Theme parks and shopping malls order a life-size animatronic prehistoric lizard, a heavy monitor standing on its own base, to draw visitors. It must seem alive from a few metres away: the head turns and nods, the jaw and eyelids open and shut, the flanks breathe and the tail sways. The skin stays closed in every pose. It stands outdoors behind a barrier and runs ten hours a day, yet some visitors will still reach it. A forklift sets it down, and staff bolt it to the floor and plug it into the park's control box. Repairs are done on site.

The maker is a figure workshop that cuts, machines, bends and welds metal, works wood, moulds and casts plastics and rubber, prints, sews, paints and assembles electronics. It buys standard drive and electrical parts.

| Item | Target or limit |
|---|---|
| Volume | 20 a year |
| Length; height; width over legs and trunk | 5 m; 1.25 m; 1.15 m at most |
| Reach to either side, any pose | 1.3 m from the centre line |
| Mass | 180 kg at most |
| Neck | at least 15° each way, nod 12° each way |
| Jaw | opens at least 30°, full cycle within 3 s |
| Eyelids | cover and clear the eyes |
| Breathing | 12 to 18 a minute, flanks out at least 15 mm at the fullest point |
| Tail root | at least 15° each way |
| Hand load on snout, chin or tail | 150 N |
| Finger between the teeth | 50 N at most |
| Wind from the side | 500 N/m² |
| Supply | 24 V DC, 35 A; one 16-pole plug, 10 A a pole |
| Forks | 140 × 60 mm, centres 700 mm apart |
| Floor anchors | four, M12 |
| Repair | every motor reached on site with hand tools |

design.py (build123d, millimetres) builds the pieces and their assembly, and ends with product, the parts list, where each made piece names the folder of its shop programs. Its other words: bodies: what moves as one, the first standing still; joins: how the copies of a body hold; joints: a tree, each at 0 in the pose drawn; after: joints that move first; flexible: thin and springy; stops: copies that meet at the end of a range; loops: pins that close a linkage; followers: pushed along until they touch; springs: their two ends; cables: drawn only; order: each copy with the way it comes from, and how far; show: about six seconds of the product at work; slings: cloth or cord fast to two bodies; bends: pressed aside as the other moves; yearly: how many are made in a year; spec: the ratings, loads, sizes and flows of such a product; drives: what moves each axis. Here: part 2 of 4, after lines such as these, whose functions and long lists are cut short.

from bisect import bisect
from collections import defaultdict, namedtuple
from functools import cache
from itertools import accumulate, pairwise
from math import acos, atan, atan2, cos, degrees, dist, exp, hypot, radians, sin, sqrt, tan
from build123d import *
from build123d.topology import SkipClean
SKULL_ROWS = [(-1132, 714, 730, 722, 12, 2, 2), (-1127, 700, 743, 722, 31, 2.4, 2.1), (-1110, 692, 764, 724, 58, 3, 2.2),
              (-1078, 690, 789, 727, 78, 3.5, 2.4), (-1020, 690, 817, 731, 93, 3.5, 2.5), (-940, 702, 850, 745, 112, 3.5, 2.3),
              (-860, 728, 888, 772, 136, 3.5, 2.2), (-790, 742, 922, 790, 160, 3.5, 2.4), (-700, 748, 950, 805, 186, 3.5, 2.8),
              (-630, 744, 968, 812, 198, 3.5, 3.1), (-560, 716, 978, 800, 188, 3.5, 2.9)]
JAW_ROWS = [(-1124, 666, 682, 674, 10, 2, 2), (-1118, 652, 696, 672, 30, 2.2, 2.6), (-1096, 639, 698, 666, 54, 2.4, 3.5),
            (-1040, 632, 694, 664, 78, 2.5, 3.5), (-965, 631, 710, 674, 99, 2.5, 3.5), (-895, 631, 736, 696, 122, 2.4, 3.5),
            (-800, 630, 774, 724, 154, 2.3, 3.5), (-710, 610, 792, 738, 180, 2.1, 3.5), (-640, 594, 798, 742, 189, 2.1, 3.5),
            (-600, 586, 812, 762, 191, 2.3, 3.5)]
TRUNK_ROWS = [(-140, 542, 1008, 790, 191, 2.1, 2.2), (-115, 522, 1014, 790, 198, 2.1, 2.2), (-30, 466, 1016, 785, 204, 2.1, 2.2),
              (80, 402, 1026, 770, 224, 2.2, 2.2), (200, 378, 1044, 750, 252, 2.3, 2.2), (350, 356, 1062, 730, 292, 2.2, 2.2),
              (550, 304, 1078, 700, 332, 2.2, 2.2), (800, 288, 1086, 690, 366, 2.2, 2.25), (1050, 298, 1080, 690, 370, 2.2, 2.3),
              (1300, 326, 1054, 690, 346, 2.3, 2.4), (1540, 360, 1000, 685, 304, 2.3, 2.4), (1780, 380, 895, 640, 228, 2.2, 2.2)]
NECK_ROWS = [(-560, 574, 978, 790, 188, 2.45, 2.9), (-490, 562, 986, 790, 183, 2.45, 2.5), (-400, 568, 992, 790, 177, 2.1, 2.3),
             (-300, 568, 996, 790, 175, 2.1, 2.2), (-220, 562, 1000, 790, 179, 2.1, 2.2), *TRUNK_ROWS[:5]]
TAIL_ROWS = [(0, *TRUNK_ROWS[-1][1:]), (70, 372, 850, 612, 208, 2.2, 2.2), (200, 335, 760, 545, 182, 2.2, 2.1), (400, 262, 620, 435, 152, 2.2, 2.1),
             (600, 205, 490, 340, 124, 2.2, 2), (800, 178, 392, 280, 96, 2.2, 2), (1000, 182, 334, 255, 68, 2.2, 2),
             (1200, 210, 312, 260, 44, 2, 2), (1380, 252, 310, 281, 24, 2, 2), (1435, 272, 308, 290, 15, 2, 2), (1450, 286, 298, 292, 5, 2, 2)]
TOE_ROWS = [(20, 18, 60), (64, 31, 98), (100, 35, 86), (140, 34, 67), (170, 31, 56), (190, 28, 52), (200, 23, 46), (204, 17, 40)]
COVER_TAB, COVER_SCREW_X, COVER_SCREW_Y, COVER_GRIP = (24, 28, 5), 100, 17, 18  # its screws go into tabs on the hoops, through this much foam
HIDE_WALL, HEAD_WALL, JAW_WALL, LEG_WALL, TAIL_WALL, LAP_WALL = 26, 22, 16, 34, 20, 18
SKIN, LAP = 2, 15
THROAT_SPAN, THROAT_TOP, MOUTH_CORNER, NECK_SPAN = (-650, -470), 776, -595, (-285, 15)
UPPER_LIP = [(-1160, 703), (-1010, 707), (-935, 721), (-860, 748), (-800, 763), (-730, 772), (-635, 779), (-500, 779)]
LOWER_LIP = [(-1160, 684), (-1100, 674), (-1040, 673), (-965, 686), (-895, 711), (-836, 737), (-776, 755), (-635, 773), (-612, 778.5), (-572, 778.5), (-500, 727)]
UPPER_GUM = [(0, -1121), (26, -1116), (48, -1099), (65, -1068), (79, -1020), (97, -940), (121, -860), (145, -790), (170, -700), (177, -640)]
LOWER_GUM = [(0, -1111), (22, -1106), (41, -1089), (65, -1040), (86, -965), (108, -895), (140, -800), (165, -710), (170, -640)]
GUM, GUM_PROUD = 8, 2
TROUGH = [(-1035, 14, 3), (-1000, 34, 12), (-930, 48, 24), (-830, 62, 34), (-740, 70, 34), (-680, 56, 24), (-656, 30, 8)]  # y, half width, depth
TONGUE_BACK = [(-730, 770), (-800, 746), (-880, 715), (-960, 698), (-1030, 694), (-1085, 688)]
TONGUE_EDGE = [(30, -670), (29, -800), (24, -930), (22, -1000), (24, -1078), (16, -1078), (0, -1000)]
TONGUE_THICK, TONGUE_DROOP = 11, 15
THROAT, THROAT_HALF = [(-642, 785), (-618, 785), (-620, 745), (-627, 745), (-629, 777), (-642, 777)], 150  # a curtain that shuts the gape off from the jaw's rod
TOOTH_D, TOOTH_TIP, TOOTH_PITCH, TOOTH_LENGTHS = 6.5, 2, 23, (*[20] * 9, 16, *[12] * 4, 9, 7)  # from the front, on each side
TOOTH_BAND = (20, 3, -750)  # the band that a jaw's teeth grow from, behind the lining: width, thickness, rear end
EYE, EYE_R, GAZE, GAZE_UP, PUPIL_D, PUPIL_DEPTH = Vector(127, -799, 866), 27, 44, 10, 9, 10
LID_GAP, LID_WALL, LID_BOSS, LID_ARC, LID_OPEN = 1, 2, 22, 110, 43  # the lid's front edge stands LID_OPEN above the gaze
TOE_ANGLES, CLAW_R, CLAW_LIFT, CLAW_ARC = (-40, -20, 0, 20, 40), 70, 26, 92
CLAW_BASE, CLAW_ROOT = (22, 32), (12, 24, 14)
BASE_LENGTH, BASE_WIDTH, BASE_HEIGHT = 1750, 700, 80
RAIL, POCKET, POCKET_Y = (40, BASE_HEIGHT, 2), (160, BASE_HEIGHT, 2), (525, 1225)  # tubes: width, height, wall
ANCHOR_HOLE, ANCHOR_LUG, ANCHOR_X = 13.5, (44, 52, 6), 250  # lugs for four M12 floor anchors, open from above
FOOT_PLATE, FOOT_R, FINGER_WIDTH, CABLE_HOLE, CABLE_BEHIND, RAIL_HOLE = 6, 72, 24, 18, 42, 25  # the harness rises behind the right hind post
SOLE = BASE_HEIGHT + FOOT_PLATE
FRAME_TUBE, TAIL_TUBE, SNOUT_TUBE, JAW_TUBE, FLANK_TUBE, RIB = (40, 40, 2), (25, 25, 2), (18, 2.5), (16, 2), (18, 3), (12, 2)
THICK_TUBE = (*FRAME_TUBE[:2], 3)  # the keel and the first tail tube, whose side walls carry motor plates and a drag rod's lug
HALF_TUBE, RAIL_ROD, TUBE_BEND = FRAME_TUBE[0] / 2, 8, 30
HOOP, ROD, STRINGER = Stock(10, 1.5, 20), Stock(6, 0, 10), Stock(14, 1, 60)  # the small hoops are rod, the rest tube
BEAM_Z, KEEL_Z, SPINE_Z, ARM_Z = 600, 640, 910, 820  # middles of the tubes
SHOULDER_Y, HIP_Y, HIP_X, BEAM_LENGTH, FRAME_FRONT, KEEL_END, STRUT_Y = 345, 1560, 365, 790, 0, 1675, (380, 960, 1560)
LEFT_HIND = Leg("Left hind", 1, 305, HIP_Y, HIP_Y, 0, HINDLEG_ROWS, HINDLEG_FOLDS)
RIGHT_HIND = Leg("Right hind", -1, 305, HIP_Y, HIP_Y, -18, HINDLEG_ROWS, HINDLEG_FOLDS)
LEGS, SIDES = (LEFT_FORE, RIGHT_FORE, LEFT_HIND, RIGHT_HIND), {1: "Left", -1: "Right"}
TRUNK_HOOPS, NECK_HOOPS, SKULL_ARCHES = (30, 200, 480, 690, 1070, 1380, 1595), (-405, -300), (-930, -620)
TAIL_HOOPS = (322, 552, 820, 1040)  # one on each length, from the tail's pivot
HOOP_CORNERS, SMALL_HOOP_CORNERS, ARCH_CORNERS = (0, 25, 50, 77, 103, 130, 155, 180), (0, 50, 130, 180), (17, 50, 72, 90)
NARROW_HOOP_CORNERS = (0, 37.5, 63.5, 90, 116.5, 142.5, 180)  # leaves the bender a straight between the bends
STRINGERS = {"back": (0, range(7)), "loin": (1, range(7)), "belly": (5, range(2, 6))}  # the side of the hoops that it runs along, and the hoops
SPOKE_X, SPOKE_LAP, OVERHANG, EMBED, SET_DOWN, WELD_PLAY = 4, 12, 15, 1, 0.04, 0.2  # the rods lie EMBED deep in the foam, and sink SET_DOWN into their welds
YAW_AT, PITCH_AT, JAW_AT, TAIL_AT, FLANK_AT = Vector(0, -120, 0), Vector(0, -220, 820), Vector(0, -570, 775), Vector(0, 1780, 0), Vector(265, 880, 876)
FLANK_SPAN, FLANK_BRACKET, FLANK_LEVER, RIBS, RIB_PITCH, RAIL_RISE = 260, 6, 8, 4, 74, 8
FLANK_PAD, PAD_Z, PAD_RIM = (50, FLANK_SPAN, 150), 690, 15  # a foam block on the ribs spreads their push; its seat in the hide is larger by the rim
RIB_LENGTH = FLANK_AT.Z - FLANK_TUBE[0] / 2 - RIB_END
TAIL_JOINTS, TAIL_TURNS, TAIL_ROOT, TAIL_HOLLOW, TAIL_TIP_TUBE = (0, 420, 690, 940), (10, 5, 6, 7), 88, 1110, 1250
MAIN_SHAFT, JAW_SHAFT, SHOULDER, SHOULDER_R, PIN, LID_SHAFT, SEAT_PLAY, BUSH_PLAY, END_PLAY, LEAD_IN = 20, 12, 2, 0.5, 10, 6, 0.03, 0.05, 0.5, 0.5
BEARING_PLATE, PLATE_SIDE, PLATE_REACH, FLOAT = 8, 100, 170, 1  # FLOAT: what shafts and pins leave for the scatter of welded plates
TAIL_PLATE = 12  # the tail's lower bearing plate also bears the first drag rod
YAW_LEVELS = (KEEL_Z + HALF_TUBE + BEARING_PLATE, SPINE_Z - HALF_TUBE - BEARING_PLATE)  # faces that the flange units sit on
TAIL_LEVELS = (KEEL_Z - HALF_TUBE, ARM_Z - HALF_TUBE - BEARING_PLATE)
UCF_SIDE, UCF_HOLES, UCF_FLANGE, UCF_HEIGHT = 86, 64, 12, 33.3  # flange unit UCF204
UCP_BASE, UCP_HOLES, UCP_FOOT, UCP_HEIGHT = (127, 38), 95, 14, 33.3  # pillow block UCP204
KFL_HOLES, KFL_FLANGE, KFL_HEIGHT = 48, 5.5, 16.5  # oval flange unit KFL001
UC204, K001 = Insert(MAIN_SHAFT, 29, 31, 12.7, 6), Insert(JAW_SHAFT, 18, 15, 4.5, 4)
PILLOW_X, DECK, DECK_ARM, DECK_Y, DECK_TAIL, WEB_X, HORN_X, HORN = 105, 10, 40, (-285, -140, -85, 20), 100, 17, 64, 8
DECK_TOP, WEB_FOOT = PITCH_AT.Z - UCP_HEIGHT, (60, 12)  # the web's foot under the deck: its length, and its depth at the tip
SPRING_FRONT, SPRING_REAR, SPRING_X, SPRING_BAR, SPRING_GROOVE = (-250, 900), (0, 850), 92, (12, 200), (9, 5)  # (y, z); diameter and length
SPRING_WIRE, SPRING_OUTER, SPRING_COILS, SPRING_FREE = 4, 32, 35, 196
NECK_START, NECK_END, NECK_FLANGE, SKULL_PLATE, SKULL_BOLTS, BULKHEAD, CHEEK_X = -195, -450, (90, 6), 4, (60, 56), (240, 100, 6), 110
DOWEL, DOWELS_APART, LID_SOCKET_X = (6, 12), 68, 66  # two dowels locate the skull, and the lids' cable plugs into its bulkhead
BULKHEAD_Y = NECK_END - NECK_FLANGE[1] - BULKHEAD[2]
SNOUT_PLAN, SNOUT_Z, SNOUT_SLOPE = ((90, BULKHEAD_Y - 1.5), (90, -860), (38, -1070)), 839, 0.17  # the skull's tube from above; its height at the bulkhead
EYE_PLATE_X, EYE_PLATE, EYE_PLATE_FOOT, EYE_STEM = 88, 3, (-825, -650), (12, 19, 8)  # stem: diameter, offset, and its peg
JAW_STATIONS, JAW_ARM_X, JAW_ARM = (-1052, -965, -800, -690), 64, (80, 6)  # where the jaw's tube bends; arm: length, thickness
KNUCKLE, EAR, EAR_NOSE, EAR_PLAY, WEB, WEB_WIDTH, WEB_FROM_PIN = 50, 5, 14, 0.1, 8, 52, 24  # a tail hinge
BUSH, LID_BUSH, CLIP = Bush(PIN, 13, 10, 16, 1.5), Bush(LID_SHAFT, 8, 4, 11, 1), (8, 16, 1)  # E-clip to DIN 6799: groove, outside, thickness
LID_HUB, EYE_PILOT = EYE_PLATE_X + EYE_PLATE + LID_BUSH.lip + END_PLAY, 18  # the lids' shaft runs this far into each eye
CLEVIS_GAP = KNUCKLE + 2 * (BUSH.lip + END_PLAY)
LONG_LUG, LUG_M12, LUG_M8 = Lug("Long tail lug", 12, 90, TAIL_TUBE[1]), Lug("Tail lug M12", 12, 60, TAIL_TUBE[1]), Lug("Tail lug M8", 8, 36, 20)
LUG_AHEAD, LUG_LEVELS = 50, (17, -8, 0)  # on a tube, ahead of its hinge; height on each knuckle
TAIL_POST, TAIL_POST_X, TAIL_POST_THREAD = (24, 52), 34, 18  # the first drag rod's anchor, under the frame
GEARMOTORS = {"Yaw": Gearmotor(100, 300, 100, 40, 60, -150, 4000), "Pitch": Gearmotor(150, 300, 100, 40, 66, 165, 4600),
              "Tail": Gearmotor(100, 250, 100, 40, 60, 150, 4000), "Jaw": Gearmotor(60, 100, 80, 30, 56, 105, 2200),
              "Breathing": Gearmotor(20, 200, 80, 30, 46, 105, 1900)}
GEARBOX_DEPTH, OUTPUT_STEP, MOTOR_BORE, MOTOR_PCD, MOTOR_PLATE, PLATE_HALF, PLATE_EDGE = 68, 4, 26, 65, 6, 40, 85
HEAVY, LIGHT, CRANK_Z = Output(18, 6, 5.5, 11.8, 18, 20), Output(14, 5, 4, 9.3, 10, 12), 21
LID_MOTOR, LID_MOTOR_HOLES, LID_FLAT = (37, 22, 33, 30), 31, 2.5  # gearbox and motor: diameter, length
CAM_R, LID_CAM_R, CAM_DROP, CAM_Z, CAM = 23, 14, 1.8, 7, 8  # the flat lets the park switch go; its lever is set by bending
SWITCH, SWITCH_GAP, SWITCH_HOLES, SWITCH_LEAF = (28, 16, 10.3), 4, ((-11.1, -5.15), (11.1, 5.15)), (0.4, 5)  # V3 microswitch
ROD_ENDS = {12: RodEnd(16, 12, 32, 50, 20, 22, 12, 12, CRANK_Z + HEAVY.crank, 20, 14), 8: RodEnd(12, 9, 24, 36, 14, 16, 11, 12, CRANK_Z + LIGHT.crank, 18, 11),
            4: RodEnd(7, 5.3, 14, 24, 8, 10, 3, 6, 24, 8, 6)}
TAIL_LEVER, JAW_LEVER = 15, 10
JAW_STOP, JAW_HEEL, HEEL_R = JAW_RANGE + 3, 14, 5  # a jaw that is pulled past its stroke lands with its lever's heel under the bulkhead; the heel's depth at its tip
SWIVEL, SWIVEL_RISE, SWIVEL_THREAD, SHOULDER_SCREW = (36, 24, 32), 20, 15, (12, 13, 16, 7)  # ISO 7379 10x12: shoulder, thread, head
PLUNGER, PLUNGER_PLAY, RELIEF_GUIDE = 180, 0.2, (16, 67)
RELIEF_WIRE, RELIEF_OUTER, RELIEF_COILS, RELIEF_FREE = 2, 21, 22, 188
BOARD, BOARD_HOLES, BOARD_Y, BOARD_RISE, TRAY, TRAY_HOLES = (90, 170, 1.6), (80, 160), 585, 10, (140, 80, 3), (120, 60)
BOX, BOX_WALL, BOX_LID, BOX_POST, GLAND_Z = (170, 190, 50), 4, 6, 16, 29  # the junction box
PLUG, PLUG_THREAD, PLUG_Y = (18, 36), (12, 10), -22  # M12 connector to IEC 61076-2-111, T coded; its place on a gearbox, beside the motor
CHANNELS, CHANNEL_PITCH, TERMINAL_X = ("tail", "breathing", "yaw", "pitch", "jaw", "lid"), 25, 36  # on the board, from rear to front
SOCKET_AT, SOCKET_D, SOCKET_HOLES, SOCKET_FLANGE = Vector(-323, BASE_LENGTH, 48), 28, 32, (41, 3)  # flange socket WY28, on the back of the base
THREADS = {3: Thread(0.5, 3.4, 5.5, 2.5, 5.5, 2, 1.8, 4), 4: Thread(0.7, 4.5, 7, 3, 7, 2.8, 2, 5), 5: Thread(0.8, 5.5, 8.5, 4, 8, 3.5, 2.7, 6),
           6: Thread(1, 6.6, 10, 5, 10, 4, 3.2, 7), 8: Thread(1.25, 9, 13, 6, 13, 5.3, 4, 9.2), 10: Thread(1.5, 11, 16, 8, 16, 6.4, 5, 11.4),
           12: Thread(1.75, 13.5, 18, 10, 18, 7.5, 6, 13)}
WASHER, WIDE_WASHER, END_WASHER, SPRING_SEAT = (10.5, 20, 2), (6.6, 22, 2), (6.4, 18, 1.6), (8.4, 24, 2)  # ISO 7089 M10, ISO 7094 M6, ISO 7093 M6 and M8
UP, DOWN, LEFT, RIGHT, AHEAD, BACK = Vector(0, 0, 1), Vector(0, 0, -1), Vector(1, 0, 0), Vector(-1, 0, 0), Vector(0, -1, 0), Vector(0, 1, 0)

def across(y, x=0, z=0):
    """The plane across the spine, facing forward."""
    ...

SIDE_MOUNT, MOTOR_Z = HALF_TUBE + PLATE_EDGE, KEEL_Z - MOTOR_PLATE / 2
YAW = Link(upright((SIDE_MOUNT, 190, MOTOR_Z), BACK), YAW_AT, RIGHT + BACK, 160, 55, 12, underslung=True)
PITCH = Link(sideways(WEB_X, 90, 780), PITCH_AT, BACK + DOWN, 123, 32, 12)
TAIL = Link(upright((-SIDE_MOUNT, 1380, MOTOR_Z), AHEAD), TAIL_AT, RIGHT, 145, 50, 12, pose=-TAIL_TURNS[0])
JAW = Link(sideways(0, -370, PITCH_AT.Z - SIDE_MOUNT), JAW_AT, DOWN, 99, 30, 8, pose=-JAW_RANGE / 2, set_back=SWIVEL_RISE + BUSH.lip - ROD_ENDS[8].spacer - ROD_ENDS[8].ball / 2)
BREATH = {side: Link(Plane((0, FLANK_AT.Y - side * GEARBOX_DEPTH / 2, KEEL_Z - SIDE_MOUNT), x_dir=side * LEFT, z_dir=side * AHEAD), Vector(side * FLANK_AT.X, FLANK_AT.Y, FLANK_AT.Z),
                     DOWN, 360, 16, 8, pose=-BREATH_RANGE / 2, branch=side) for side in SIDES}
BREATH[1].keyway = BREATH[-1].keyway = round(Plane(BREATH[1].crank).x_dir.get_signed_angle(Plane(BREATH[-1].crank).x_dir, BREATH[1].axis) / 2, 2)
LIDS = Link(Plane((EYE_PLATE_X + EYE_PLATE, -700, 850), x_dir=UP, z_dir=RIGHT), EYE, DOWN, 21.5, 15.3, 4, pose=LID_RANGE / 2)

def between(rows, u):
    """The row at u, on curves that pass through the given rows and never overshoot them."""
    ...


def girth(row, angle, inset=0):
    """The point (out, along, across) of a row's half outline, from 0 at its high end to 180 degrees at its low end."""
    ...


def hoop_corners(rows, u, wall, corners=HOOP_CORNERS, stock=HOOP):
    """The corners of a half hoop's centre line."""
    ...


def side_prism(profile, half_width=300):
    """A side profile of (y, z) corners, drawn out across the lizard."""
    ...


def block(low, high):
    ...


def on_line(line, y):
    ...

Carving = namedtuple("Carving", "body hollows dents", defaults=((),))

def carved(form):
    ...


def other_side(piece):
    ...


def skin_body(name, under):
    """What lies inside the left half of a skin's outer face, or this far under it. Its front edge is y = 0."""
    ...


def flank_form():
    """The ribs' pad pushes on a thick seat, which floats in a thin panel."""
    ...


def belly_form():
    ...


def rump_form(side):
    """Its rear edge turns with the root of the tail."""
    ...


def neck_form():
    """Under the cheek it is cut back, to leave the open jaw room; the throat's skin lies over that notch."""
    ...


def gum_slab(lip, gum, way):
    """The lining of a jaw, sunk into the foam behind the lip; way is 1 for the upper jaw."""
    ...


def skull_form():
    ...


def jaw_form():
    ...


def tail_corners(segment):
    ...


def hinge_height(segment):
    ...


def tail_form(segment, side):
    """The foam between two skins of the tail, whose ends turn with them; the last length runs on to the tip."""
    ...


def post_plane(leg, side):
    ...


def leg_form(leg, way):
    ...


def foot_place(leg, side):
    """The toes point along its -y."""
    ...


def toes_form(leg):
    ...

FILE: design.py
@cache
def make_flank_hide(side):
    return carved(flank_form()) if side > 0 else other_side(make_flank_hide(1))


def make_flank_pad():
    with BuildPart() as pad:
        with BuildSketch():
            Rectangle(*FLANK_PAD[:2])
        extrude(amount=FLANK_PAD[2])
    return pad.part


def make_belly_cover():
    return carved(belly_form())


def make_rump_hide(side):
    half = carved(rump_form(side))
    return half if side > 0 else other_side(half)


@cache
def make_neck_hide(side):
    return carved(neck_form()) if side > 0 else other_side(make_neck_hide(1))


@cache
def make_head_hide(side):
    return carved(skull_form()) if side > 0 else other_side(make_head_hide(1))


@cache
def make_jaw_hide(side):
    return carved(jaw_form()) if side > 0 else other_side(make_jaw_hide(1))


def make_tail_hide(segment, side):
    half = carved(tail_form(segment, side))
    return half if side > 0 else other_side(half)


@cache
def make_skin(name, side):
    """Four-way stretch fabric, laid over a carved plug and brushed with silicone. The halves are sewn along the back and the belly, where they are unpicked for service."""
    if side < 0:
        return other_side(make_skin(name, 1))
    above = [block((-5, -5, THROAT_TOP), (300, 300, 900))] * (name == "throat skin")
    return carved(Carving(skin_body(name, 0), [skin_body(name, SKIN), *above]))


def make_foreleg_hide(leg, way):
    half = carved(leg_form(leg, way))
    return half if leg.side > 0 else other_side(half)


@cache
def make_hindleg_hide(side, way):
    return carved(leg_form(LEFT_HIND, way)) if side > 0 else other_side(make_hindleg_hide(1, way))


def make_toes(leg):
    toes = carved(toes_form(leg))
    return toes if leg.side > 0 else other_side(toes)


# ---------------------------------------------------------------- mouth, eyes and claws
def gum_edge(gum):
    return Edge.make_spline([(-x, y) for x, y in gum[:0:-1]] + gum)


def inside_gum(edge, along, depth):
    return edge.position_at(along) + edge.tangent_at(along).rotate(Axis.Z, 90) * depth


def tooth_places(lip, gum, way):
    """The place and length of each tooth of a jaw. The lower row stands further in and between the upper teeth."""
    edge, teeth = gum_edge(gum), []
    for k, length in enumerate(TOOTH_LENGTHS):
        along = 0.5 + (k + 0.5) * TOOTH_PITCH / edge.length
        spot = inside_gum(edge, along, 7 if way > 0 else 11)
        for side in SIDES:
            place = Pos(side * spot.X, spot.Y, on_line(lip, spot.Y) - way * GUM_PROUD) * Rot(X=90 + 90 * way)
            teeth.append((place, length))
    return teeth


UPPER_JAW, LOWER_JAW = (UPPER_LIP, UPPER_GUM, 1), (LOWER_LIP[:-1], LOWER_GUM, -1)


def band_room(lip, gum, way):
    """The rebate in the back of a lining that the teeth's band lies in."""
    (width, thickness, end), edge = TOOTH_BAND, gum_edge(gum)
    face = GUM - GUM_PROUD - thickness
    with BuildPart() as rebate:
        add(side_prism([(y, z + way * face) for y, z in lip] + [(y, z + way * GUM) for y, z in lip[::-1]]))
        split(bisect_by=across(end))
        with BuildSketch(Plane.XY.offset(600)):
            Polygon(*(inside_gum(edge, k / 24, width) for k in range(25)), align=None)
        extrude(amount=250, mode=Mode.SUBTRACT)
    return rebate.part


def tooth_sockets(jaw):
    return [band_room(*jaw), *(place * Solid.make_cylinder(TOOTH_D / 2 + 0.05, 4 * GUM, Plane.XY.offset(-2 * GUM)) for place, _ in tooth_places(*jaw))]


@cache
def tooth(length):
    root = GUM - TOOTH_BAND[1] / 2
    with BuildPart() as point:
        with BuildSketch(Plane.XZ):
            with BuildLine():
                Polyline((TOOTH_TIP / 2, length), (0, length), (0, -root), (TOOTH_D / 2, -root), (TOOTH_D / 2, 2))
                RadiusArc((TOOTH_D / 2, 2), (TOOTH_TIP / 2, length), -max(length ** 2 / 3.5, 30))
            make_face()
        revolve(axis=Axis.Z)
    return point.part


def make_teeth(jaw):
    """All the teeth of a jaw on one band of soft rubber. They are pushed through the lining from behind, and the band is shut in between lining and hide."""
    points = [place * tooth(length) for place, length in tooth_places(*jaw)]
    with BuildPart() as teeth:
        add(gum_slab(*jaw))
        add(band_room(*jaw), mode=Mode.INTERSECT)
        add(points)
    return teeth.part


def make_palate():
    with BuildPart() as palate:
        add(gum_slab(UPPER_LIP, UPPER_GUM, 1))
        add(side_prism(THROAT, THROAT_HALF))
        add(tooth_sockets(UPPER_JAW), mode=Mode.SUBTRACT)
    return palate.part


def trough(wall):
    """The bed of the tongue, or with a wall what lies round it."""
    with BuildPart() as bed:
        for k, (y, half_width, depth) in enumerate(TROUGH):
            with BuildSketch(across(y + wall * ((k == len(TROUGH) - 1) - (k == 0)), z=on_line(LOWER_LIP, y) + GUM_PROUD + 4)):
                Ellipse(half_width + wall, depth + 4 + wall)
        loft()
    return bed.part


def over_lip(lip, rise):
    return side_prism([*((y, z + rise) for y, z in lip), (lip[-1][0], 900), (lip[0][0], 900)])


def make_mouth_floor():
    with BuildPart() as floor:
        add(trough(6))
        add(over_lip(LOWER_LIP[:-1], GUM_PROUD), mode=Mode.SUBTRACT)
        add(gum_slab(LOWER_LIP[:-1], LOWER_GUM, -1))
        add([trough(0), *tooth_sockets(LOWER_JAW)], mode=Mode.SUBTRACT)
    return floor.part


def tongue_back():
    """The tongue's upper face from the side: its root lies on the palate, and the rest hangs free."""
    root = TONGUE_EDGE[0][1] + 10
    return [Edge.make_line((0, root, on_line(UPPER_LIP, root) - GUM_PROUD), (0, *TONGUE_BACK[0])), Edge.make_spline([(0, *p) for p in TONGUE_BACK])]


def under_tongue(depth):
    back = Wire(tongue_back())
    below = Pos(Z=-depth) * back
    side = Face(Wire([*back.edges(), *below.edges(), Edge.make_line(back @ 0, below @ 0), Edge.make_line(back @ 1, below @ 1)]))
    return Solid.extrude(Pos(X=-60) * side, (120, 0, 0))


def make_tongue():
    with BuildPart() as tongue:
        with BuildSketch(Plane.XY.offset(650)) as fork:
            Polygon(*TONGUE_EDGE, *((-x, y) for x, y in TONGUE_EDGE[-2::-1]), align=None)
            fillet(fork.vertices(), 3)
        extrude(amount=150)
        add(under_tongue(TONGUE_THICK), mode=Mode.INTERSECT)
    return tongue.part


def make_eye():
    """Its x is the lids' shaft, whose end centres it, and its pupil, a pit, looks GAZE toward -y. The stem stands on the eye plate, with its peg glued in."""
    stem, offset, peg = EYE_STEM
    with BuildPart() as eye:
        Sphere(EYE_R)
        for diameter, foot in ((stem, EYE_PLATE_X + EYE_PLATE), (peg, EYE_PLATE_X)):
            with BuildSketch(Plane.YZ):
                with Locations((offset, 0)):
                    Circle(diameter / 2)
            extrude(amount=foot - EYE.X)
        with BuildSketch(Plane.YZ.offset(-EYE_R)):
            Circle(LID_SHAFT / 2 + 0.1)
        extrude(amount=EYE_PILOT + 2, mode=Mode.SUBTRACT)
        with BuildSketch(Plane((0, 0, 0), z_dir=LEFT.rotate(Axis.Z, -GAZE)).offset(EYE_R)):
            Circle(PUPIL_D / 2)
        extrude(amount=-PUPIL_DEPTH, taper=18, mode=Mode.SUBTRACT)
    return eye.part


def make_eyelid():
    """A lune over the eye, even about -y, with its hub at the inner pole, on a flat of the shaft."""
    inner, hub_end = EYE_R + LID_GAP, LID_HUB - EYE.X
    with BuildPart() as lid:
        with BuildSketch(Plane.YZ.offset(hub_end)):
            Circle(LID_BOSS / 2)
        extrude(amount=-hub_end - inner + LID_WALL + 1)
        Sphere(inner + LID_WALL / 4, mode=Mode.SUBTRACT)
        with BuildSketch(Plane.XY.rotated((-LID_ARC / 2, 0, 0))):
            Circle(inner + LID_WALL)
            Circle(inner, mode=Mode.SUBTRACT)
            with Locations((0, -5)):
                Rectangle(4 * inner, 2 * inner, align=(Align.CENTER, Align.MAX), mode=Mode.INTERSECT)
        revolve(axis=Axis.X, revolution_arc=LID_ARC)
        with BuildSketch(Plane.YZ.offset(hub_end)):
            Circle(LID_SHAFT / 2 + 0.05)
            split(bisect_by=Plane.YZ.offset(LID_FLAT + 0.05), keep=Keep.BOTTOM)
        extrude(amount=-hub_end, mode=Mode.SUBTRACT)
    return lid.part


def make_claw():
    """It grows from y = 0 toward -y, and its root lies on a finger of the foot plate."""
    width, height = CLAW_BASE
    with BuildPart() as claw:
        for k in range(7):
            share = k / 6
            slope = radians(CLAW_LIFT - CLAW_ARC * share)
            centre = (0, CLAW_R * (sin(slope) - sin(radians(CLAW_LIFT))), height / 2 + 8 + CLAW_R * (cos(slope) - cos(radians(CLAW_LIFT))) * 0.62)
            tilt = slope * 0.8 * min(k, 1)
            with BuildSketch(Plane(centre, x_dir=(1, 0, 0), z_dir=(0, -cos(tilt), sin(tilt)))):
                Ellipse(1 + (width / 2 - 1) * (1 - share ** 1.3), 1.2 + (height / 2 - 1.2) * (1 - share ** 1.1))
        loft()
        Box(*CLAW_ROOT, align=(Align.CENTER, Align.MIN, Align.MIN))
    return claw.part


# ---------------------------------------------------------------- sawn tubes
Cut = namedtuple("Cut", "section length start end", defaults=((0, 0), (0, 0)))  # along z; each end is (mitre, bevel)


def sawn(cut):
    width, height, wall = cut.section
    with BuildPart() as tube:
        with BuildSketch(Plane.XY.offset(-width)):
            RectangleRounded(width, height, 2 * wall)
            RectangleRounded(width - 2 * wall, height - 2 * wall, wall, mode=Mode.SUBTRACT)
        extrude(amount=cut.length + 2 * width)
        for z, (mitre, bevel), keep in ((0, cut.start, Keep.TOP), (cut.length, cut.end, Keep.BOTTOM)):
            split(bisect_by=Plane((0, 0, z), z_dir=(-tan(radians(mitre)), -tan(radians(bevel)), 1)), keep=keep)
    return tube.part


def fitted(section, plane, length, *faces):
    """The cut of a tube along a plane's z whose ends lie on faces with these normals."""
    return Cut(section, length, *([degrees(atan(-n.dot(way) / n.dot(plane.z_dir))) for way in (plane.x_dir, plane.y_dir)] for n in faces))


RAIL_X = (BASE_WIDTH - RAIL[0]) / 2
END_RAIL = Cut(RAIL, 2 * RAIL_X, (45, 0), (-45, 0))
CORNER_RAIL = Cut(RAIL, POCKET_Y[0] - (POCKET[0] + RAIL[0]) / 2, (45, 0))
MIDDLE_RAIL = Cut(RAIL, POCKET_Y[1] - POCKET_Y[0] - POCKET[0])
FORK_POCKET = Cut(POCKET, BASE_WIDTH)
SOCKET_SEAT = Plane((-RAIL[0] / 2, SOCKET_AT.Z - BASE_HEIGHT / 2, RAIL_X - SOCKET_AT.X), x_dir=BACK, z_dir=RIGHT)  # on the rear rail
HARNESS_EXIT = Plane((0, BASE_HEIGHT / 2, BASE_LENGTH - RAIL[0] / 2 - HIP_Y - CABLE_BEHIND), z_dir=BACK)  # on the rail under the right hind foot
CROSS_BEAM = Cut(FRAME_TUBE, BEAM_LENGTH)
KEEL = Cut(THICK_TUBE, KEEL_END - FRAME_FRONT)
SPINE = Cut(FRAME_TUBE, TRUNK_HOOPS[-1] + OVERHANG - FRAME_FRONT)
STRUT = Cut(FRAME_TUBE, SPINE_Z - KEEL_Z - 2 * HALF_TUBE)
TAIL_ARM = Cut(FRAME_TUBE, KEEL_END - STRUT_Y[-1] - HALF_TUBE)
NECK_BEAM, NECK_BEAM_HOLE = Cut(FRAME_TUBE, NECK_START - NECK_END), (MAIN_SHAFT + SHOULDER + WELD_PLAY, NECK_START - PITCH_AT.Y)


def post_cut(leg):
    return fitted(FRAME_TUBE, *post_plane(leg, leg.side), UP, UP)


def tail_place(segment):
    """Where a length of the tail lies, as the tail curves to the left."""
    turn = Pos(Y=TAIL_JOINTS[segment]) * Rot(Z=-TAIL_TURNS[segment]) * Pos(Y=-TAIL_JOINTS[segment])
    return (tail_place(segment - 1) if segment else Pos(TAIL_AT)) * turn


def hinge_place(segment):
    """The middle of the pin at the front of a length of the tail."""
    return tail_place(segment) * Pos(0, TAIL_JOINTS[segment], hinge_height(segment))


def clevis_place(segment):
    """The middle of the pin at its rear."""
    return hinge_place(segment + 1) * Rot(Z=TAIL_TURNS[segment + 1])


def tail_tube(segment):
    """The plane that a tail tube starts in, and its cut."""
    here, last = tail_place(segment), segment == len(TAIL_JOINTS) - 1
    start = hinge_place(segment) * Pos(Y=TAIL_TUBE[0] / 2) if segment else here * Pos(0, TAIL_ROOT, TAIL.lever.position.Z - TAIL_LEVER)
    end = start * Pos(Y=TAIL_TIP_TUBE - TAIL_JOINTS[-1] - TAIL_TUBE[0] / 2) if last else clevis_place(segment) * Pos(Y=-WEB_FROM_PIN - WEB)
    run = end.position - start.position
    plane = Plane(start.position, x_dir=UP.cross(run), z_dir=run)
    return plane, fitted(TAIL_TUBE if segment else THICK_TUBE, plane, run.length, Plane(start).y_dir if segment else UP, Plane(end).y_dir)


def on_tail_tube(segment, u):
    """The middle of a tail tube at u, in its own length's directions, and its upper face's normal."""
    plane = Plane(tail_place(segment).inverse() * Location(tail_tube(segment)[0]))
    return plane.origin + plane.z_dir * ((u - plane.origin.Y) / plane.z_dir.Y), plane.y_dir


class DragRod:
    """Curls a hinge of the tail with the joint ahead of it: it crosses from a lug on the right of the knuckle to an anchor on the left, ahead of that joint."""

    def __init__(self, segment, lug):
        self.lug, self.bolt, self.size, self.axis = lug, lug.bolt, ROD_ENDS[lug.bolt], UP
        rise = self.size.spacer + self.size.ball / 2
        roots = [Plane(hinge_place(segment) * Pos(-TAIL_TUBE[0] / 2, 0, LUG_LEVELS[segment - 1]) * Rot(Z=180))]
        if segment > 1:
            middle, _ = on_tail_tube(segment - 2, TAIL_JOINTS[segment - 1] - LUG_AHEAD)
            roots.append(Plane(tail_place(segment - 2) * Pos(middle + LEFT * tail_tube(segment - 2)[1].section[0] / 2)))
            run = roots[0].from_local_coords((lug.length, 0, 0)) - roots[1].from_local_coords((lug.length, 0, 0))
            roots = [Plane(root.origin, x_dir=root.x_dir, z_dir=way * root.x_dir.cross(run)) for root, way in zip(roots, (1, -1))]
        self.lugs = [Location(root) * Pos(Z=-self.size.arm / 2) for root in roots]
        self.pins = [place * Pos(lug.length, 0, self.size.arm) for place in self.lugs] + [TAIL_POST_AT * Pos(Z=TAIL_POST[1])] * (segment == 1)
        self.balls = [pin * Pos(Z=rise) for pin in self.pins]
        rear, front = (ball.position for ball in self.balls)
        self.length = (front - rear).length
        self.eyes = [Location(Plane(ball.position, x_dir=run, z_dir=run.cross(Plane(ball).z_dir).cross(run))) for ball, run in zip(self.balls, (front - rear, rear - front))]


TAIL_POST_AT = Pos(TAIL_POST_X, TAIL_AT.Y, TAIL_LEVELS[0] - TAIL_PLATE) * Rot(X=180)
DRAG_RODS = {1: DragRod(1, LONG_LUG), 2: DragRod(2, LUG_M12), 3: DragRod(3, LUG_M8)}


def make_end_rail():
    return sawn(END_RAIL)


def make_socket_rail():
    """The closed tubes of the base are the socket's housing."""
    with BuildPart() as rail:
        add(sawn(END_RAIL))
        with BuildSketch(SOCKET_SEAT):
            add(holes(SOCKET_D + 1, (0, 0)) + holes(3, *square(SOCKET_HOLES)))
        extrude(amount=-2 * RAIL[2], mode=Mode.SUBTRACT)
    return rail.part


def make_harness_rail():
    with BuildPart() as rail:
        add(sawn(CORNER_RAIL))
        with Locations(HARNESS_EXIT):
            Hole(RAIL_HOLE / 2, 2 * RAIL[2])
    return rail.part


def make_corner_rail():
    return sawn(CORNER_RAIL)


def make_middle_rail():
    return sawn(MIDDLE_RAIL)


def make_fork_pocket():
    return sawn(FORK_POCKET)


def make_post(leg):
    return sawn(post_cut(leg))


def make_cross_beam():
    return sawn(CROSS_BEAM)


def make_keel():
    return sawn(KEEL)


def make_spine():
    return sawn(SPINE)


def make_strut():
    return sawn(STRUT)


def make_tail_arm():
    return sawn(TAIL_ARM)


def make_tail_tube(segment):
    return sawn(tail_tube(segment)[1])


def make_neck_beam():
    diameter, from_end = NECK_BEAM_HOLE
    with BuildPart() as beam:
        add(sawn(NECK_BEAM))
        with Locations(Plane.YZ.shift_origin((0, 0, from_end))):
            Hole(diameter / 2)
    return beam.part


def make_flank_tube():
    diameter, wall = FLANK_TUBE
    with BuildPart() as tube:
        with BuildSketch():
            Circle(diameter / 2)
            Circle(diameter / 2 - wall, mode=Mode.SUBTRACT)
        extrude(amount=FLANK_SPAN)
        with Locations(Plane.XY.offset(FLANK_SPAN), -Plane.XY):
            Hole(BUSH.outside / 2, BUSH.length + 2)
    return tube.part


def tap_drill(d):
    return round(d - THREADS[d].pitch + 0.01, 1)


def make_tail_post():
    bolt = DRAG_RODS[1].bolt
    with BuildPart() as post:
        add(round_bar(*TAIL_POST))
        Hole(tap_drill(bolt) / 2)
        with Locations((0, 0, TAIL_POST[1])):
            Hole(bolt / 2, TAIL_POST_THREAD)
    return post.part


def make_swivel():
    """The jaw's rod slides through it along x, and its pivot screw comes from -z."""
    with BuildPart() as swivel:
        with Locations((0, 0, SWIVEL[2] / 2 - SWIVEL_RISE)):
            Box(*SWIVEL)
        with Locations(Plane.YZ):
            Hole((JAW.bolt + PLUNGER_PLAY) / 2)
        Hole(tap_drill(JAW.bolt) / 2)
        with Locations(-Plane.XY.offset(-SWIVEL_RISE)):
            Hole(JAW.bolt / 2, SWIVEL_THREAD)
    return swivel.part


def make_knuckle():
    with BuildPart() as knuckle:
        Box(*TAIL_TUBE[:2], KNUCKLE)
        Hole(BUSH.outside / 2)
        chamfer(knuckle.edges().filter_by(GeomType.CIRCLE), LEAD_IN)
    return knuckle.part


# ---------------------------------------------------------------- bent rods and tubes
Bent = namedtuple("Bent", "corners d wall radius")


def bent(rod):
    with BuildPart() as piece:
        with BuildLine() as path:
            FilletPolyline(*rod.corners, radius=rod.radius)
        with BuildSketch(Plane(rod.corners[0], z_dir=rod.corners[1] - rod.corners[0])):
            Circle(rod.d / 2)
            if rod.wall:
                Circle(rod.d / 2 - rod.wall, mode=Mode.SUBTRACT)
        sweep(path=path.line)
    return piece.part


def half_hoop(corners, x, top, bottom, stock=HOOP):
    """A half hoop in the plane y = 0, whose ends turn in at x as spokes, to the heights top and bottom."""
    first, *middle, last = (Vector(p.X, 0, p.Z) for p in corners)
    start, end = (p + (q - p) * (x / q.X) for p, q in ((first, middle[0]), (last, middle[-1])))
    return Bent([Vector(x, 0, top), start, *middle, end, Vector(x, 0, bottom)], *stock)


def trunk_hoop(k):
    """Its spokes lie on the sides of the spine and the keel; the lower one stops short of a motor plate."""
    under_plate = any(abs(link.motor.position.Y - TRUNK_HOOPS[k]) < PLATE_HALF for link in (YAW, TAIL))
    return half_hoop(hoop_corners(TRUNK_ROWS, TRUNK_HOOPS[k], HIDE_WALL), HALF_TUBE + HOOP.d / 2, SPINE_Z - SPOKE_LAP, MOTOR_Z - END_PLAY if under_plate else KEEL_Z + SPOKE_LAP / 2)


def whole_hoop(corners, x, top, stock=HOOP):
    """A hoop that hangs on two spokes, which come down from its crown at x to the height top."""
    *half, _, _ = half_hoop(corners, x, top, 0).corners
    return Bent([*half, Vector(0, 0, corners[-1].Z), *both_sides(half)[len(half):]], *stock)


def neck_hoop(k):
    """Its spokes straddle the neck beam."""
    return whole_hoop(hoop_corners(NECK_ROWS, NECK_HOOPS[k], HEAD_WALL, NARROW_HOOP_CORNERS), HALF_TUBE + HOOP.d / 2, PITCH_AT.Z - SPOKE_LAP)


def tail_hoop(k):
    """The spokes of the large hoops straddle the tube, those of the small ones stand on it; the drag rod passes underneath."""
    middle, up = on_tail_tube(k, TAIL_HOOPS[k])
    if tail_corners(k) != SMALL_HOOP_CORNERS:
        return whole_hoop(hoop_corners(TAIL_ROWS, TAIL_HOOPS[k], TAIL_WALL, tail_corners(k)), (tail_tube(k)[1].section[0] + HOOP.d) / 2, middle.Z - SPOKE_LAP / 2)
    half = (TAIL_TUBE[1] / 2 + ROD.d / 2 * up.Y) / up.Z
    return whole_hoop(hoop_corners(TAIL_ROWS, TAIL_HOOPS[k], TAIL_WALL, SMALL_HOOP_CORNERS, stock=ROD), SPOKE_X, middle.Z + half, ROD)


@cache
def stringer(name, side):
    """It runs inside the hoops, and touches the middle of one of their sides."""
    k, hoops = STRINGERS[name]
    sides = [Edge.make_line(*(Vector(side * p.X, TRUNK_HOOPS[h], p.Z) for p in trunk_hoop(h).corners[k + 1:k + 3])) for h in hoops]
    inward, reach = [(side * BACK).cross(edge % 0) for edge in sides], (HOOP.d + STRINGER.d) / 2 - SET_DOWN
    points = [edge @ 0.5 + way * reach for edge, way in zip(sides, inward)]
    for _ in range(4):
        ends = [p + (p - q).normalized() * OVERHANG for p, q in (points[:2], points[:-3:-1])]
        rod = Bent([ends[0], *points[1:-1], ends[1]], *STRINGER)
        path = FilletPolyline(*rod.corners, radius=rod.radius)
        points = [p + way * (reach - path.distance_to(edge)) for p, way, edge in zip(points, inward, sides)]
    return rod


def on_snout(y):
    """The middle of the skull's tube on the left side."""
    return Vector(on_line([(b, a) for a, b in SNOUT_PLAN[::-1]], y), y, SNOUT_Z + SNOUT_SLOPE * (y - BULKHEAD_Y))


def both_sides(points):
    return [*points, *(Vector(-p.X, p.Y, p.Z) for p in points[::-1])]


def snout_tube():
    return Bent(both_sides([on_snout(y) for _, y in SNOUT_PLAN]), *SNOUT_TUBE, TUBE_BEND)


def skull_arch(k):
    y = SKULL_ARCHES[k]
    crown, temple = hoop_corners(SKULL_ROWS, y, HEAD_WALL, ARCH_CORNERS[:2], stock=ROD)
    leg = (temple - on_snout(y)).normalized()
    skew = abs(leg.dot((on_snout(y + 1) - on_snout(y)).normalized()))
    foot = on_snout(y) + leg * ((SNOUT_TUBE[0] + ROD.d * skew) / 2 / sqrt(1 - skew ** 2) - SET_DOWN)
    return Bent([p + y * AHEAD for p in both_sides([foot, temple, crown])], *ROD)


def jaw_keel(y):
    """The jaw's tube lies in the corner of the foam."""
    return Vector(girth(between(JAW_ROWS, y), 135, JAW_WALL + JAW_TUBE[0] / 2 - EMBED))


def jaw_arm_way():
    return (Vector(0, *tuple(jaw_keel(JAW_STATIONS[-1]))[1:]) - JAW_AT).normalized()


def jaw_tube():
    length, thickness = JAW_ARM
    root = JAW_AT + LEFT * (JAW_ARM_X + thickness + JAW_TUBE[0] / 2 - SET_DOWN)
    return Bent(both_sides([*(root + jaw_arm_way() * d for d in (length - 45, length + 25)), *map(jaw_keel, JAW_STATIONS[::-1])]), *JAW_TUBE, TUBE_BEND)


def make_trunk_hoop(k):
    return bent(trunk_hoop(k))


def make_neck_hoop(k):
    return bent(neck_hoop(k))


def make_tail_hoop(k):
    return bent(tail_hoop(k))


def make_stringer(name, side):
    return bent(stringer(name, side))


def make_snout_tube():
    return bent(snout_tube())


def make_skull_arch(k):
    return bent(skull_arch(k))


def make_jaw_tube():
    return bent(jaw_tube())


def round_bar(diameter, length):
    with BuildPart() as bar:
        with BuildSketch():
            Circle(diameter / 2)
        extrude(amount=length)
    return bar.part


def make_flank_rib():
    diameter, wall = RIB
    return ring(diameter - 2 * wall, diameter, RIB_LENGTH)


def make_flank_rail():
    return round_bar(RAIL_ROD, FLANK_SPAN)


# ---------------------------------------------------------------- turned pieces
Shaft = namedtuple("Shaft", "seat span seat_length")  # span: between the shoulders

YAW_SHAFT, TAIL_SHAFT = (Shaft(MAIN_SHAFT, top - bottom - 2 * UCF_HEIGHT - FLOAT, UC204.length) for bottom, top in (YAW_LEVELS, TAIL_LEVELS))
PITCH_SHAFT = Shaft(MAIN_SHAFT, 2 * (PILLOW_X - UC204.race), UC204.length + 2)
HINGE_SHAFT = Shaft(JAW_SHAFT, 2 * (CHEEK_X - KFL_HEIGHT) - FLOAT, K001.length)
TAIL_PIN_GRIP, FLANK_PIN_GRIP, PIN_END = CLEVIS_GAP + 2 * EAR + FLOAT, FLANK_SPAN + 2 * (BUSH.lip + END_PLAY + FLANK_BRACKET) + FLOAT, 4
LID_SHAFT_LENGTH = 2 * (EYE.X - EYE_R + EYE_PILOT)


def ends_of(piece):
    """The outer edges at both ends of a turned piece."""
    return [face.outer_wire().edge() for face in (piece.faces().sort_by(Axis.Z)[k] for k in (0, -1))]


def make_shaft(size):
    with BuildPart() as shaft:
        Cylinder((size.seat - SEAT_PLAY) / 2, size.span + 2 * size.seat_length)
        chamfer(ends_of(shaft), 2 * LEAD_IN)
        Cylinder((size.seat + SHOULDER) / 2, size.span)
        fillet([e for e in shaft.edges().filter_by(GeomType.CIRCLE) if abs(abs(e.arc_center.Z) - size.span / 2) < 0.01 and e.radius < size.seat / 2], SHOULDER_R)
    return shaft.part


def grooved_bar(diameter, length, groove, width, apart):
    with BuildPart() as bar:
        Cylinder(diameter / 2, length)
        chamfer(ends_of(bar), LEAD_IN)
        with BuildSketch(Plane.XZ):
            with Locations(((groove + diameter) / 2, apart / 2), ((groove + diameter) / 2, -apart / 2)):
                Rectangle(diameter, width)
        revolve(axis=Axis.Z, mode=Mode.SUBTRACT)
    return bar.part


def pin_sizes(grip):
    """A bright bar with an E-clip outside each end of its grip."""
    width = CLIP[2] + 0.1
    return PIN, grip + 2 * PIN_END, CLIP[0], width, grip + width


def make_pin(grip):
    return grooved_bar(*pin_sizes(grip))


def make_spring_bar():
    return grooved_bar(*SPRING_BAR, *SPRING_GROOVE, 2 * SPRING_X)


def make_lid_shaft():
    with BuildPart() as shaft:
        Cylinder((LID_SHAFT - SEAT_PLAY) / 2, LID_SHAFT_LENGTH)  # bright bar, h9
        chamfer(ends_of(shaft), LEAD_IN)
        with Locations(*((LID_FLAT + LID_SHAFT / 2, 0, side * LID_SHAFT_LENGTH / 2) for side in SIDES)):
            Box(LID_SHAFT, LID_SHAFT, LID_SHAFT_LENGTH - 2 * LID_HUB, mode=Mode.SUBTRACT)
    return shaft.part


def spacer_sizes(bolt):
    return bolt + 0.2, round(1.25 * bolt + 1.5), ROD_ENDS[bolt].spacer


def ring(bore, outside, length):
    with BuildPart() as piece:
        with BuildSketch():
            Circle(outside / 2)
            Circle(bore / 2, mode=Mode.SUBTRACT)
        extrude(amount=length)
    return piece.part


def make_spacer(bolt):
    return ring(*spacer_sizes(bolt))


def collar_sizes(output):
    """It stands between a park cam and its crank."""
    return output.d + 0.5, output.d + 8, CRANK_Z - CAM_Z - CAM


def make_collar(output):
    return ring(*collar_sizes(output))


def make_cam_spacer():
    """In the park cam's place, on the breathing shaft's second end."""
    return ring(*collar_sizes(LIGHT)[:2], CAM)


GUIDE_SIZES = (JAW.bolt + PLUNGER_PLAY, *RELIEF_GUIDE)
RELIEF_SEAT = JAW.size.reach + THREADS[JAW.bolt].thin + SPRING_SEAT[2]  # from the crank's pin
RELIEF_LENGTH = JAW.length - SWIVEL[0] / 2 - RELIEF_SEAT
RELIEF_TRAVEL = RELIEF_LENGTH - RELIEF_GUIDE[1]  # within a millimetre of the crank's stroke


def make_spring_guide():
    return ring(*GUIDE_SIZES)


def make_relief_spring():
    return ring(RELIEF_OUTER - 2 * RELIEF_WIRE, RELIEF_OUTER, RELIEF_LENGTH)


HOOK_REACH = (SPRING_GROOVE[0] + SPRING_WIRE) / 2  # a hook lies in the groove, behind its bar
SPRING_LENGTH = dist(SPRING_FRONT, SPRING_REAR) + 2 * HOOK_REACH


def make_balance_spring():
    mean = SPRING_OUTER - SPRING_WIRE
    with BuildPart() as spring:
        with BuildSketch(Plane.XY.offset(0.8 * mean)):
            Circle(SPRING_OUTER / 2)
            Circle(SPRING_OUTER / 2 - SPRING_WIRE, mode=Mode.SUBTRACT)
        extrude(amount=SPRING_LENGTH - 1.6 * mean)
        with BuildSketch(Plane.XZ):
            with Locations((0, mean / 2), (0, SPRING_LENGTH - mean / 2)):
                Circle(SPRING_OUTER / 2)
                Circle(SPRING_OUTER / 2 - SPRING_WIRE, mode=Mode.SUBTRACT)
            Rectangle(SPRING_OUTER, SPRING_LENGTH, align=(Align.CENTER, Align.MIN), mode=Mode.INTERSECT)
        extrude(amount=SPRING_WIRE / 2, both=True)
    return spring.part


# ---------------------------------------------------------------- plates
def tapered(first, second):
    """The outline round two circles (x, y, radius)."""
    (a, r), (b, s) = ((Vector(x, y), radius) for x, y, radius in (first, second))
    lean_in = degrees(acos((r - s) / (b - a).length))
    ways = [(b - a).normalized().rotate(Axis.Z, turn) for turn in (-lean_in, lean_in)]
    with BuildSketch(mode=Mode.PRIVATE) as outline:
        Polygon(a + ways[0] * r, b + ways[0] * s, b + ways[1] * s, a + ways[1] * r, align=None)
        for centre, radius in ((a, r), (b, s)):
            with Locations(centre):
                Circle(radius)
    return outline.sketch


def holes(diameter, *spots):
    with BuildSketch(mode=Mode.PRIVATE) as pattern:
        with Locations(*spots):
            Circle(diameter / 2)
    return pattern.sketch


def square(width, height=None):
    return [(x * width / 2, y * (height or width) / 2) for x in (1, -1) for y in (1, -1)]


def switch_centre(cam_r):
    return Vector(0, cam_r + SWITCH_GAP + SWITCH[1] / 2)


def switch_screws(cam_r):
    return [switch_centre(cam_r) + Vector(spot) for spot in SWITCH_HOLES]


MOTOR_SCREWS, LID_MOTOR_SCREWS = square(MOTOR_PCD / sqrt(2)), [(LID_MOTOR_HOLES / 2, 0), (-LID_MOTOR_HOLES / 2, 0)]


def motor_holes():
    """A worm gearmotor's flange, and its park switch."""
    return holes(MOTOR_BORE, (0, 0)) + holes(THREADS[6].clear, *MOTOR_SCREWS) + holes(3, *switch_screws(CAM_R))


GROMMET_AT = Pos(-RAIL_X, HIP_Y + CABLE_BEHIND, SOLE - FOOT_PLATE / 2)


def make_foot_plate():
    """The toes lie on its fingers."""
    reach = TOE_ROWS[-1][0] - 4
    with BuildPart() as plate:
        with BuildSketch():
            Circle(FOOT_R)
            for angle in TOE_ANGLES:
                with PolarLocations(reach / 2, 1, angle - 90):
                    SlotOverall(reach, FINGER_WIDTH)
            add(holes(CABLE_HOLE, tuple((foot_place(RIGHT_HIND, -1).inverse() * GROMMET_AT).position)[:2]), mode=Mode.SUBTRACT)
        extrude(amount=FOOT_PLATE)
    return plate.part


def make_bearing_plate(thickness=BEARING_PLATE):
    half = PLATE_SIDE / 2
    with BuildPart() as plate:
        with BuildSketch() as outline:
            Polygon((-half, -half), (half, -half), (half, half), (HALF_TUBE + 8, PLATE_REACH), (-HALF_TUBE - 8, PLATE_REACH), (-half, half), align=None)
            fillet(outline.vertices(), 14)
            add(holes(THREADS[10].clear, *square(UCF_HOLES)) + holes(MAIN_SHAFT + 10, (0, 0)), mode=Mode.SUBTRACT)
        extrude(amount=thickness)
    return plate.part


def make_motor_plate():
    """Its straight edge is welded to a tube."""
    with BuildPart() as plate:
        with BuildSketch() as outline:
            with Locations((0, -PLATE_HALF)):
                Rectangle(2 * PLATE_HALF, PLATE_HALF + PLATE_EDGE, align=(Align.CENTER, Align.MIN))
            fillet(outline.vertices().group_by(Axis.Y)[0], 12)
            add(motor_holes(), mode=Mode.SUBTRACT)
        extrude(amount=MOTOR_PLATE)
    return plate.part


def make_flank_bracket():
    """x runs out from the middle of the spine, y up from the flank's hinge."""
    rise, depth, nose = SPINE_Z - FLANK_AT.Z, HALF_TUBE - 4, 12
    with BuildPart() as bracket:
        with BuildSketch():
            Polygon((HALF_TUBE, rise - depth), (FLANK_AT.X, -nose), (FLANK_AT.X, nose), (HALF_TUBE, rise + depth), align=None)
            with Locations((FLANK_AT.X, 0)):
                Circle(nose)
                Circle((PIN + WELD_PLAY) / 2, mode=Mode.SUBTRACT)
        extrude(amount=FLANK_BRACKET)
    return bracket.part


def tab(size, root, hole):
    """A tab with a hole at the origin; its welded edge lies root toward -y."""
    width, length, thickness = size
    with BuildPart() as plate:
        with BuildSketch() as outline:
            with Locations((0, length / 2 - root)):
                Rectangle(width, length)
            fillet(outline.vertices().group_by(Axis.Y)[-1], width / 3)
            Circle(hole / 2, mode=Mode.SUBTRACT)
        extrude(amount=thickness)
    return plate.part


ANCHOR_ROOT = ANCHOR_LUG[1] - ANCHOR_LUG[0] / 2


def make_anchor_lug():
    return tab(ANCHOR_LUG, ANCHOR_ROOT, ANCHOR_HOLE)


def make_cover_tab():
    return tab(COVER_TAB, COVER_SCREW_Y, 6)


def channel_y(name):
    return (CHANNELS.index(name) - (len(CHANNELS) - 1) / 2) * CHANNEL_PITCH


GLAND_SEATS = [(25, Plane((-BOX[0] / 2, 0, GLAND_Z), x_dir=UP, z_dir=RIGHT)), *((16, Plane((BOX[0] / 2, channel_y(name), GLAND_Z), x_dir=UP, z_dir=LEFT)) for name in CHANNELS)]
LID_SCREWS = square(BOX[0] - BOX_POST, BOX[1] - BOX_POST)


def make_board_tray():
    """The junction box hangs under it."""
    with BuildPart() as tray:
        with BuildSketch():
            RectangleRounded(*TRAY[:2], 8)
            add(holes(4, *square(*TRAY_HOLES)), mode=Mode.SUBTRACT)
        extrude(amount=TRAY[2])
    return tray.part


def make_junction_board():
    with BuildPart() as board:
        with BuildSketch():
            Rectangle(*BOARD[:2])
            add(holes(3.2, *square(*BOARD_HOLES)), mode=Mode.SUBTRACT)
        extrude(amount=BOARD[2])
    return board.part


PILLOW_BOLTS = [(x, PITCH_AT.Y + y) for x, y in square(2 * PILLOW_X, UCP_HOLES)]


def make_yoke_deck():
    front, fork, shoulder, rear = DECK_Y
    inner, outer = PILLOW_X - DECK_ARM / 2, PILLOW_X + DECK_ARM / 2
    half = [(inner, fork), (inner, front), (outer, front), (outer, shoulder - 40), (DECK_TAIL / 2, shoulder + 10), (DECK_TAIL / 2, rear)]
    with BuildPart() as deck:
        with BuildSketch() as outline:
            Polygon(*half, *((-x, y) for x, y in half[::-1]), align=None)
            fillet([v for v in outline.vertices() if v.Y < rear], 8)
            add(holes(THREADS[10].clear, *PILLOW_BOLTS) + holes(MAIN_SHAFT + SHOULDER + WELD_PLAY, YAW_AT), mode=Mode.SUBTRACT)
        extrude(amount=DECK)
    return deck.part


def make_yoke_web():
    """In (y, z): it is slotted over the end of the deck and welded above and below, and carries the pitch gearmotor and the rear spring bar."""
    _, y, z = PITCH.motor.position
    half, front, rear, (bar_y, bar_z) = GEARMOTORS["Pitch"].box / 2, DECK_Y[2] + 5, DECK_Y[3] + END_PLAY, SPRING_REAR
    toe, below = DECK_Y[3] - WEB_FOOT[0], DECK_TOP - DECK - END_PLAY
    with BuildPart() as web:
        with BuildSketch() as outline:
            Polygon((front, DECK_TOP), (rear, DECK_TOP), (rear, below), (toe, below), (toe, below - WEB_FOOT[1]), (rear, z - half), (y + half, z - half),
                    (y + half, bar_z + 15), (bar_y - 14, bar_z + 15), (front, DECK_TOP + 12), align=None)
            fillet([v for v in outline.vertices() if not below - 1 < v.Y < DECK_TOP + 1], 8)
            add([Pos(y, z) * motor_holes(), holes(SPRING_BAR[0] + WELD_PLAY, SPRING_REAR)], mode=Mode.SUBTRACT)
        extrude(amount=MOTOR_PLATE)
    return web.part


def make_spring_post():
    """In (y, z), like the web."""
    bar_y, bar_z = SPRING_REAR
    with BuildPart() as post:
        with BuildSketch() as outline:
            Polygon((bar_y - 50, DECK_TOP), (DECK_Y[3], DECK_TOP), (bar_y + 14, bar_z + 15), (bar_y - 14, bar_z + 15), align=None)
            fillet(outline.vertices().group_by(Axis.Y)[-1], 8)
            add(holes(SPRING_BAR[0] + WELD_PLAY, SPRING_REAR), mode=Mode.SUBTRACT)
        extrude(amount=MOTOR_PLATE)
    return post.part


def lever(bore, hub, length, tip, pin, thickness):
    """A flat arm along x, with a hole at each end."""
    with BuildPart() as arm:
        with BuildSketch():
            add(tapered((0, 0, hub), (length, 0, tip)))
            add(holes(bore, (0, 0)), mode=Mode.SUBTRACT)
            if pin:
                add(holes(pin, (length, 0)), mode=Mode.SUBTRACT)
        extrude(amount=thickness)
    return arm.part


def welded_lever(link, shaft, thickness=None):
    return lever(shaft + WELD_PLAY, shaft / 2 + 11, link.arm, link.size.tip, link.bolt, thickness or link.size.arm)


def make_yaw_lever():
    return welded_lever(YAW, MAIN_SHAFT + SHOULDER)


def make_pitch_lever():
    return welded_lever(PITCH, MAIN_SHAFT + SHOULDER)


def make_jaw_lever():
    """Its tip takes the bush of the swivel. At the jaw's stop, its heel lies flat on the lower edge of the bulkhead."""
    shaft, edge, end = JAW_SHAFT + SHOULDER, PITCH_AT.Z - BULKHEAD[1] / 2, BULKHEAD_Y + BULKHEAD[2] + HEEL_R
    at_stop = (Pos(JAW_AT) * Rot(X=JAW_STOP) * Pos(-JAW_AT) * JAW.lever).inverse()
    heel = [tuple((at_stop * Pos(0, y, z)).position)[:2] for y, z in ((end, edge - JAW_HEEL), (end, edge), (JAW_AT.Y, edge))]
    with BuildPart() as arm:
        with BuildSketch() as outline:
            add(tapered((0, 0, shaft / 2 + 11), (JAW.arm, 0, BUSH.outside)))
            Polygon((JAW.arm / 2, 0), *heel, align=None)
            fillet(outline.vertices(Select.LAST), HEEL_R)
            add(holes(shaft + WELD_PLAY, (0, 0)) + holes(BUSH.outside, (JAW.arm, 0)), mode=Mode.SUBTRACT)
        extrude(amount=JAW_LEVER)
    return arm.part


def make_flank_lever():
    return welded_lever(BREATH[1], FLANK_TUBE[0], FLANK_LEVER)


def make_tail_lever():
    """A bell crank: the first tail tube hangs under its short arm."""
    root = (TAIL.lever.inverse() * tail_place(0) * Pos(Y=TAIL_ROOT + 12)).position
    hub = (MAIN_SHAFT + SHOULDER) / 2 + 19
    with BuildPart() as crank:
        with BuildSketch():
            add([tapered((0, 0, hub), (TAIL.arm, 0, TAIL.size.tip)), tapered((0, 0, hub), (root.X, root.Y, hub))])
            add(holes(MAIN_SHAFT + SHOULDER + WELD_PLAY, (0, 0)) + holes(TAIL.bolt, (TAIL.arm, 0)), mode=Mode.SUBTRACT)
        extrude(amount=TAIL_LEVER)
    return crank.part


def make_spring_horn():
    shaft = MAIN_SHAFT + SHOULDER
    return lever(shaft + WELD_PLAY, shaft / 2 + 9, dist(SPRING_FRONT, (PITCH_AT.Y, PITCH_AT.Z)), 14, SPRING_BAR[0] + WELD_PLAY, HORN)


def make_jaw_arm():
    shaft = JAW_SHAFT + SHOULDER
    return lever(shaft + WELD_PLAY, shaft / 2 + 7, JAW_ARM[0], 12, 0, JAW_ARM[1])


def with_set_screw(piece, screw, height, way):
    """The piece with a tapped hole from its rim to its bore."""
    with BuildPart() as tapped:
        add(piece)
        with BuildSketch(Plane((0, 0, height), z_dir=way)):
            Circle(screw / 2)
        extrude(amount=2 * CAM_R, mode=Mode.SUBTRACT)
    return tapped.part


def make_crank(link):
    """Keyed to its shaft. The end screw clamps it, the collar and the park cam against the shaft's shoulder."""
    output = link.output
    with BuildPart() as crank:
        add(lever(output.d, link.size.hub, link.throw, link.size.tip, link.bolt, output.crank))
        with Locations(Rot(Z=link.keyway)):
            Box(output.way, output.key, output.crank, align=(Align.MIN, Align.CENTER, Align.MIN), mode=Mode.SUBTRACT)
    return crank.part


def make_lid_arm(length):
    """The eyelids' crank and their lever."""
    return with_set_screw(lever(LID_SHAFT, LIDS.size.hub, length, LIDS.size.tip, LIDS.bolt, LIDS.size.arm), 3, LIDS.size.arm / 2, RIGHT)


def make_park_cam(radius, bore):
    with BuildPart() as cam:
        with BuildSketch():
            Circle(radius)
            split(bisect_by=Plane.XZ.offset(CAM_DROP - radius))
            Circle(bore / 2, mode=Mode.SUBTRACT)
        extrude(amount=CAM)
    return with_set_screw(cam.part, 4, CAM / 2, AHEAD)


DOWEL_SPOTS, DOWEL_TIGHT, DOWEL_LOOSE = [(0, side * DOWELS_APART / 2) for side in SIDES], DOWEL[0] - 0.02, DOWEL[0] + 0.2


def bolt_plate(width, height, thickness, more):
    with BuildPart() as plate:
        with BuildSketch():
            RectangleRounded(width, height, 8)
            add(holes(THREADS[8].clear, *square(*SKULL_BOLTS)) + more, mode=Mode.SUBTRACT)
        extrude(amount=thickness)
    return plate.part


def make_neck_flange():
    return bolt_plate(NECK_FLANGE[0], *NECK_FLANGE, holes(DOWEL_TIGHT, *DOWEL_SPOTS))


def make_bulkhead():
    return bolt_plate(*BULKHEAD, holes(DOWEL_LOOSE, *DOWEL_SPOTS) + holes(PLUG_THREAD[0], (LID_SOCKET_X, 0)))


def make_cheek_plate():
    """In (y, z) about the jaw's axis."""
    root, rise, nose = BULKHEAD_Y - JAW_AT.Y, PITCH_AT.Z - JAW_AT.Z, KFL_HOLES / 2 + 12
    with BuildPart() as cheek:
        with BuildSketch() as outline:
            Polygon((root, rise - 40), (root, rise + 40), (-nose, 20), (-nose, -20), (nose, -20), align=None)
            fillet([v for v in outline.vertices() if v.X < root], 10)
            add(holes(THREADS[6].clear, (KFL_HOLES / 2, 0), (-KFL_HOLES / 2, 0)), mode=Mode.SUBTRACT)
        extrude(amount=SKULL_PLATE)
    return cheek.part


EYE_STEM_AT = EYE + (BACK * EYE_STEM[1]).rotate(Axis.X, -GAZE_UP)


def make_eye_plate():
    """In (y, z): it stands on the skull's tube, and holds an eye and the lids' shaft; the left one holds their gearmotor too."""
    flat = lambda p: (p.Y, p.Z)
    lift = (SNOUT_TUBE[0] / 2 - SET_DOWN) * hypot(1, SNOUT_SLOPE)
    front, rear = (flat(on_snout(y) + lift * UP) for y in EYE_PLATE_FOOT)
    top = LIDS.motor.position.Z + LID_MOTOR[0] / 2 + 3
    on_motor = lambda spots: [flat((LIDS.motor * Pos(spot)).position) for spot in map(Vector, spots)]
    with BuildPart() as plate:
        with BuildSketch() as outline:
            Polygon(front, rear, (rear[0], top), (EYE.Y, top), (front[0], EYE.Z - 20), align=None)
            fillet(outline.vertices().group_by(Axis.Y)[-1].sort_by(Axis.X)[-1], 8)
            with Locations(flat(EYE)):
                Circle(EYE_R)
            add([holes(LID_BUSH.outside, flat(EYE)), holes(EYE_STEM[2] + 0.4, flat(EYE_STEM_AT)), holes(13, *on_motor([(0, 0)])),
                 holes(THREADS[3].clear, *on_motor(LID_MOTOR_SCREWS)), holes(3, *on_motor(switch_screws(LID_CAM_R)))], mode=Mode.SUBTRACT)
        extrude(amount=EYE_PLATE)
    return plate.part


def make_clevis_web():
    with BuildPart() as web:
        with BuildSketch():
            Rectangle(WEB_WIDTH, CLEVIS_GAP)
        extrude(amount=WEB)
    return web.part
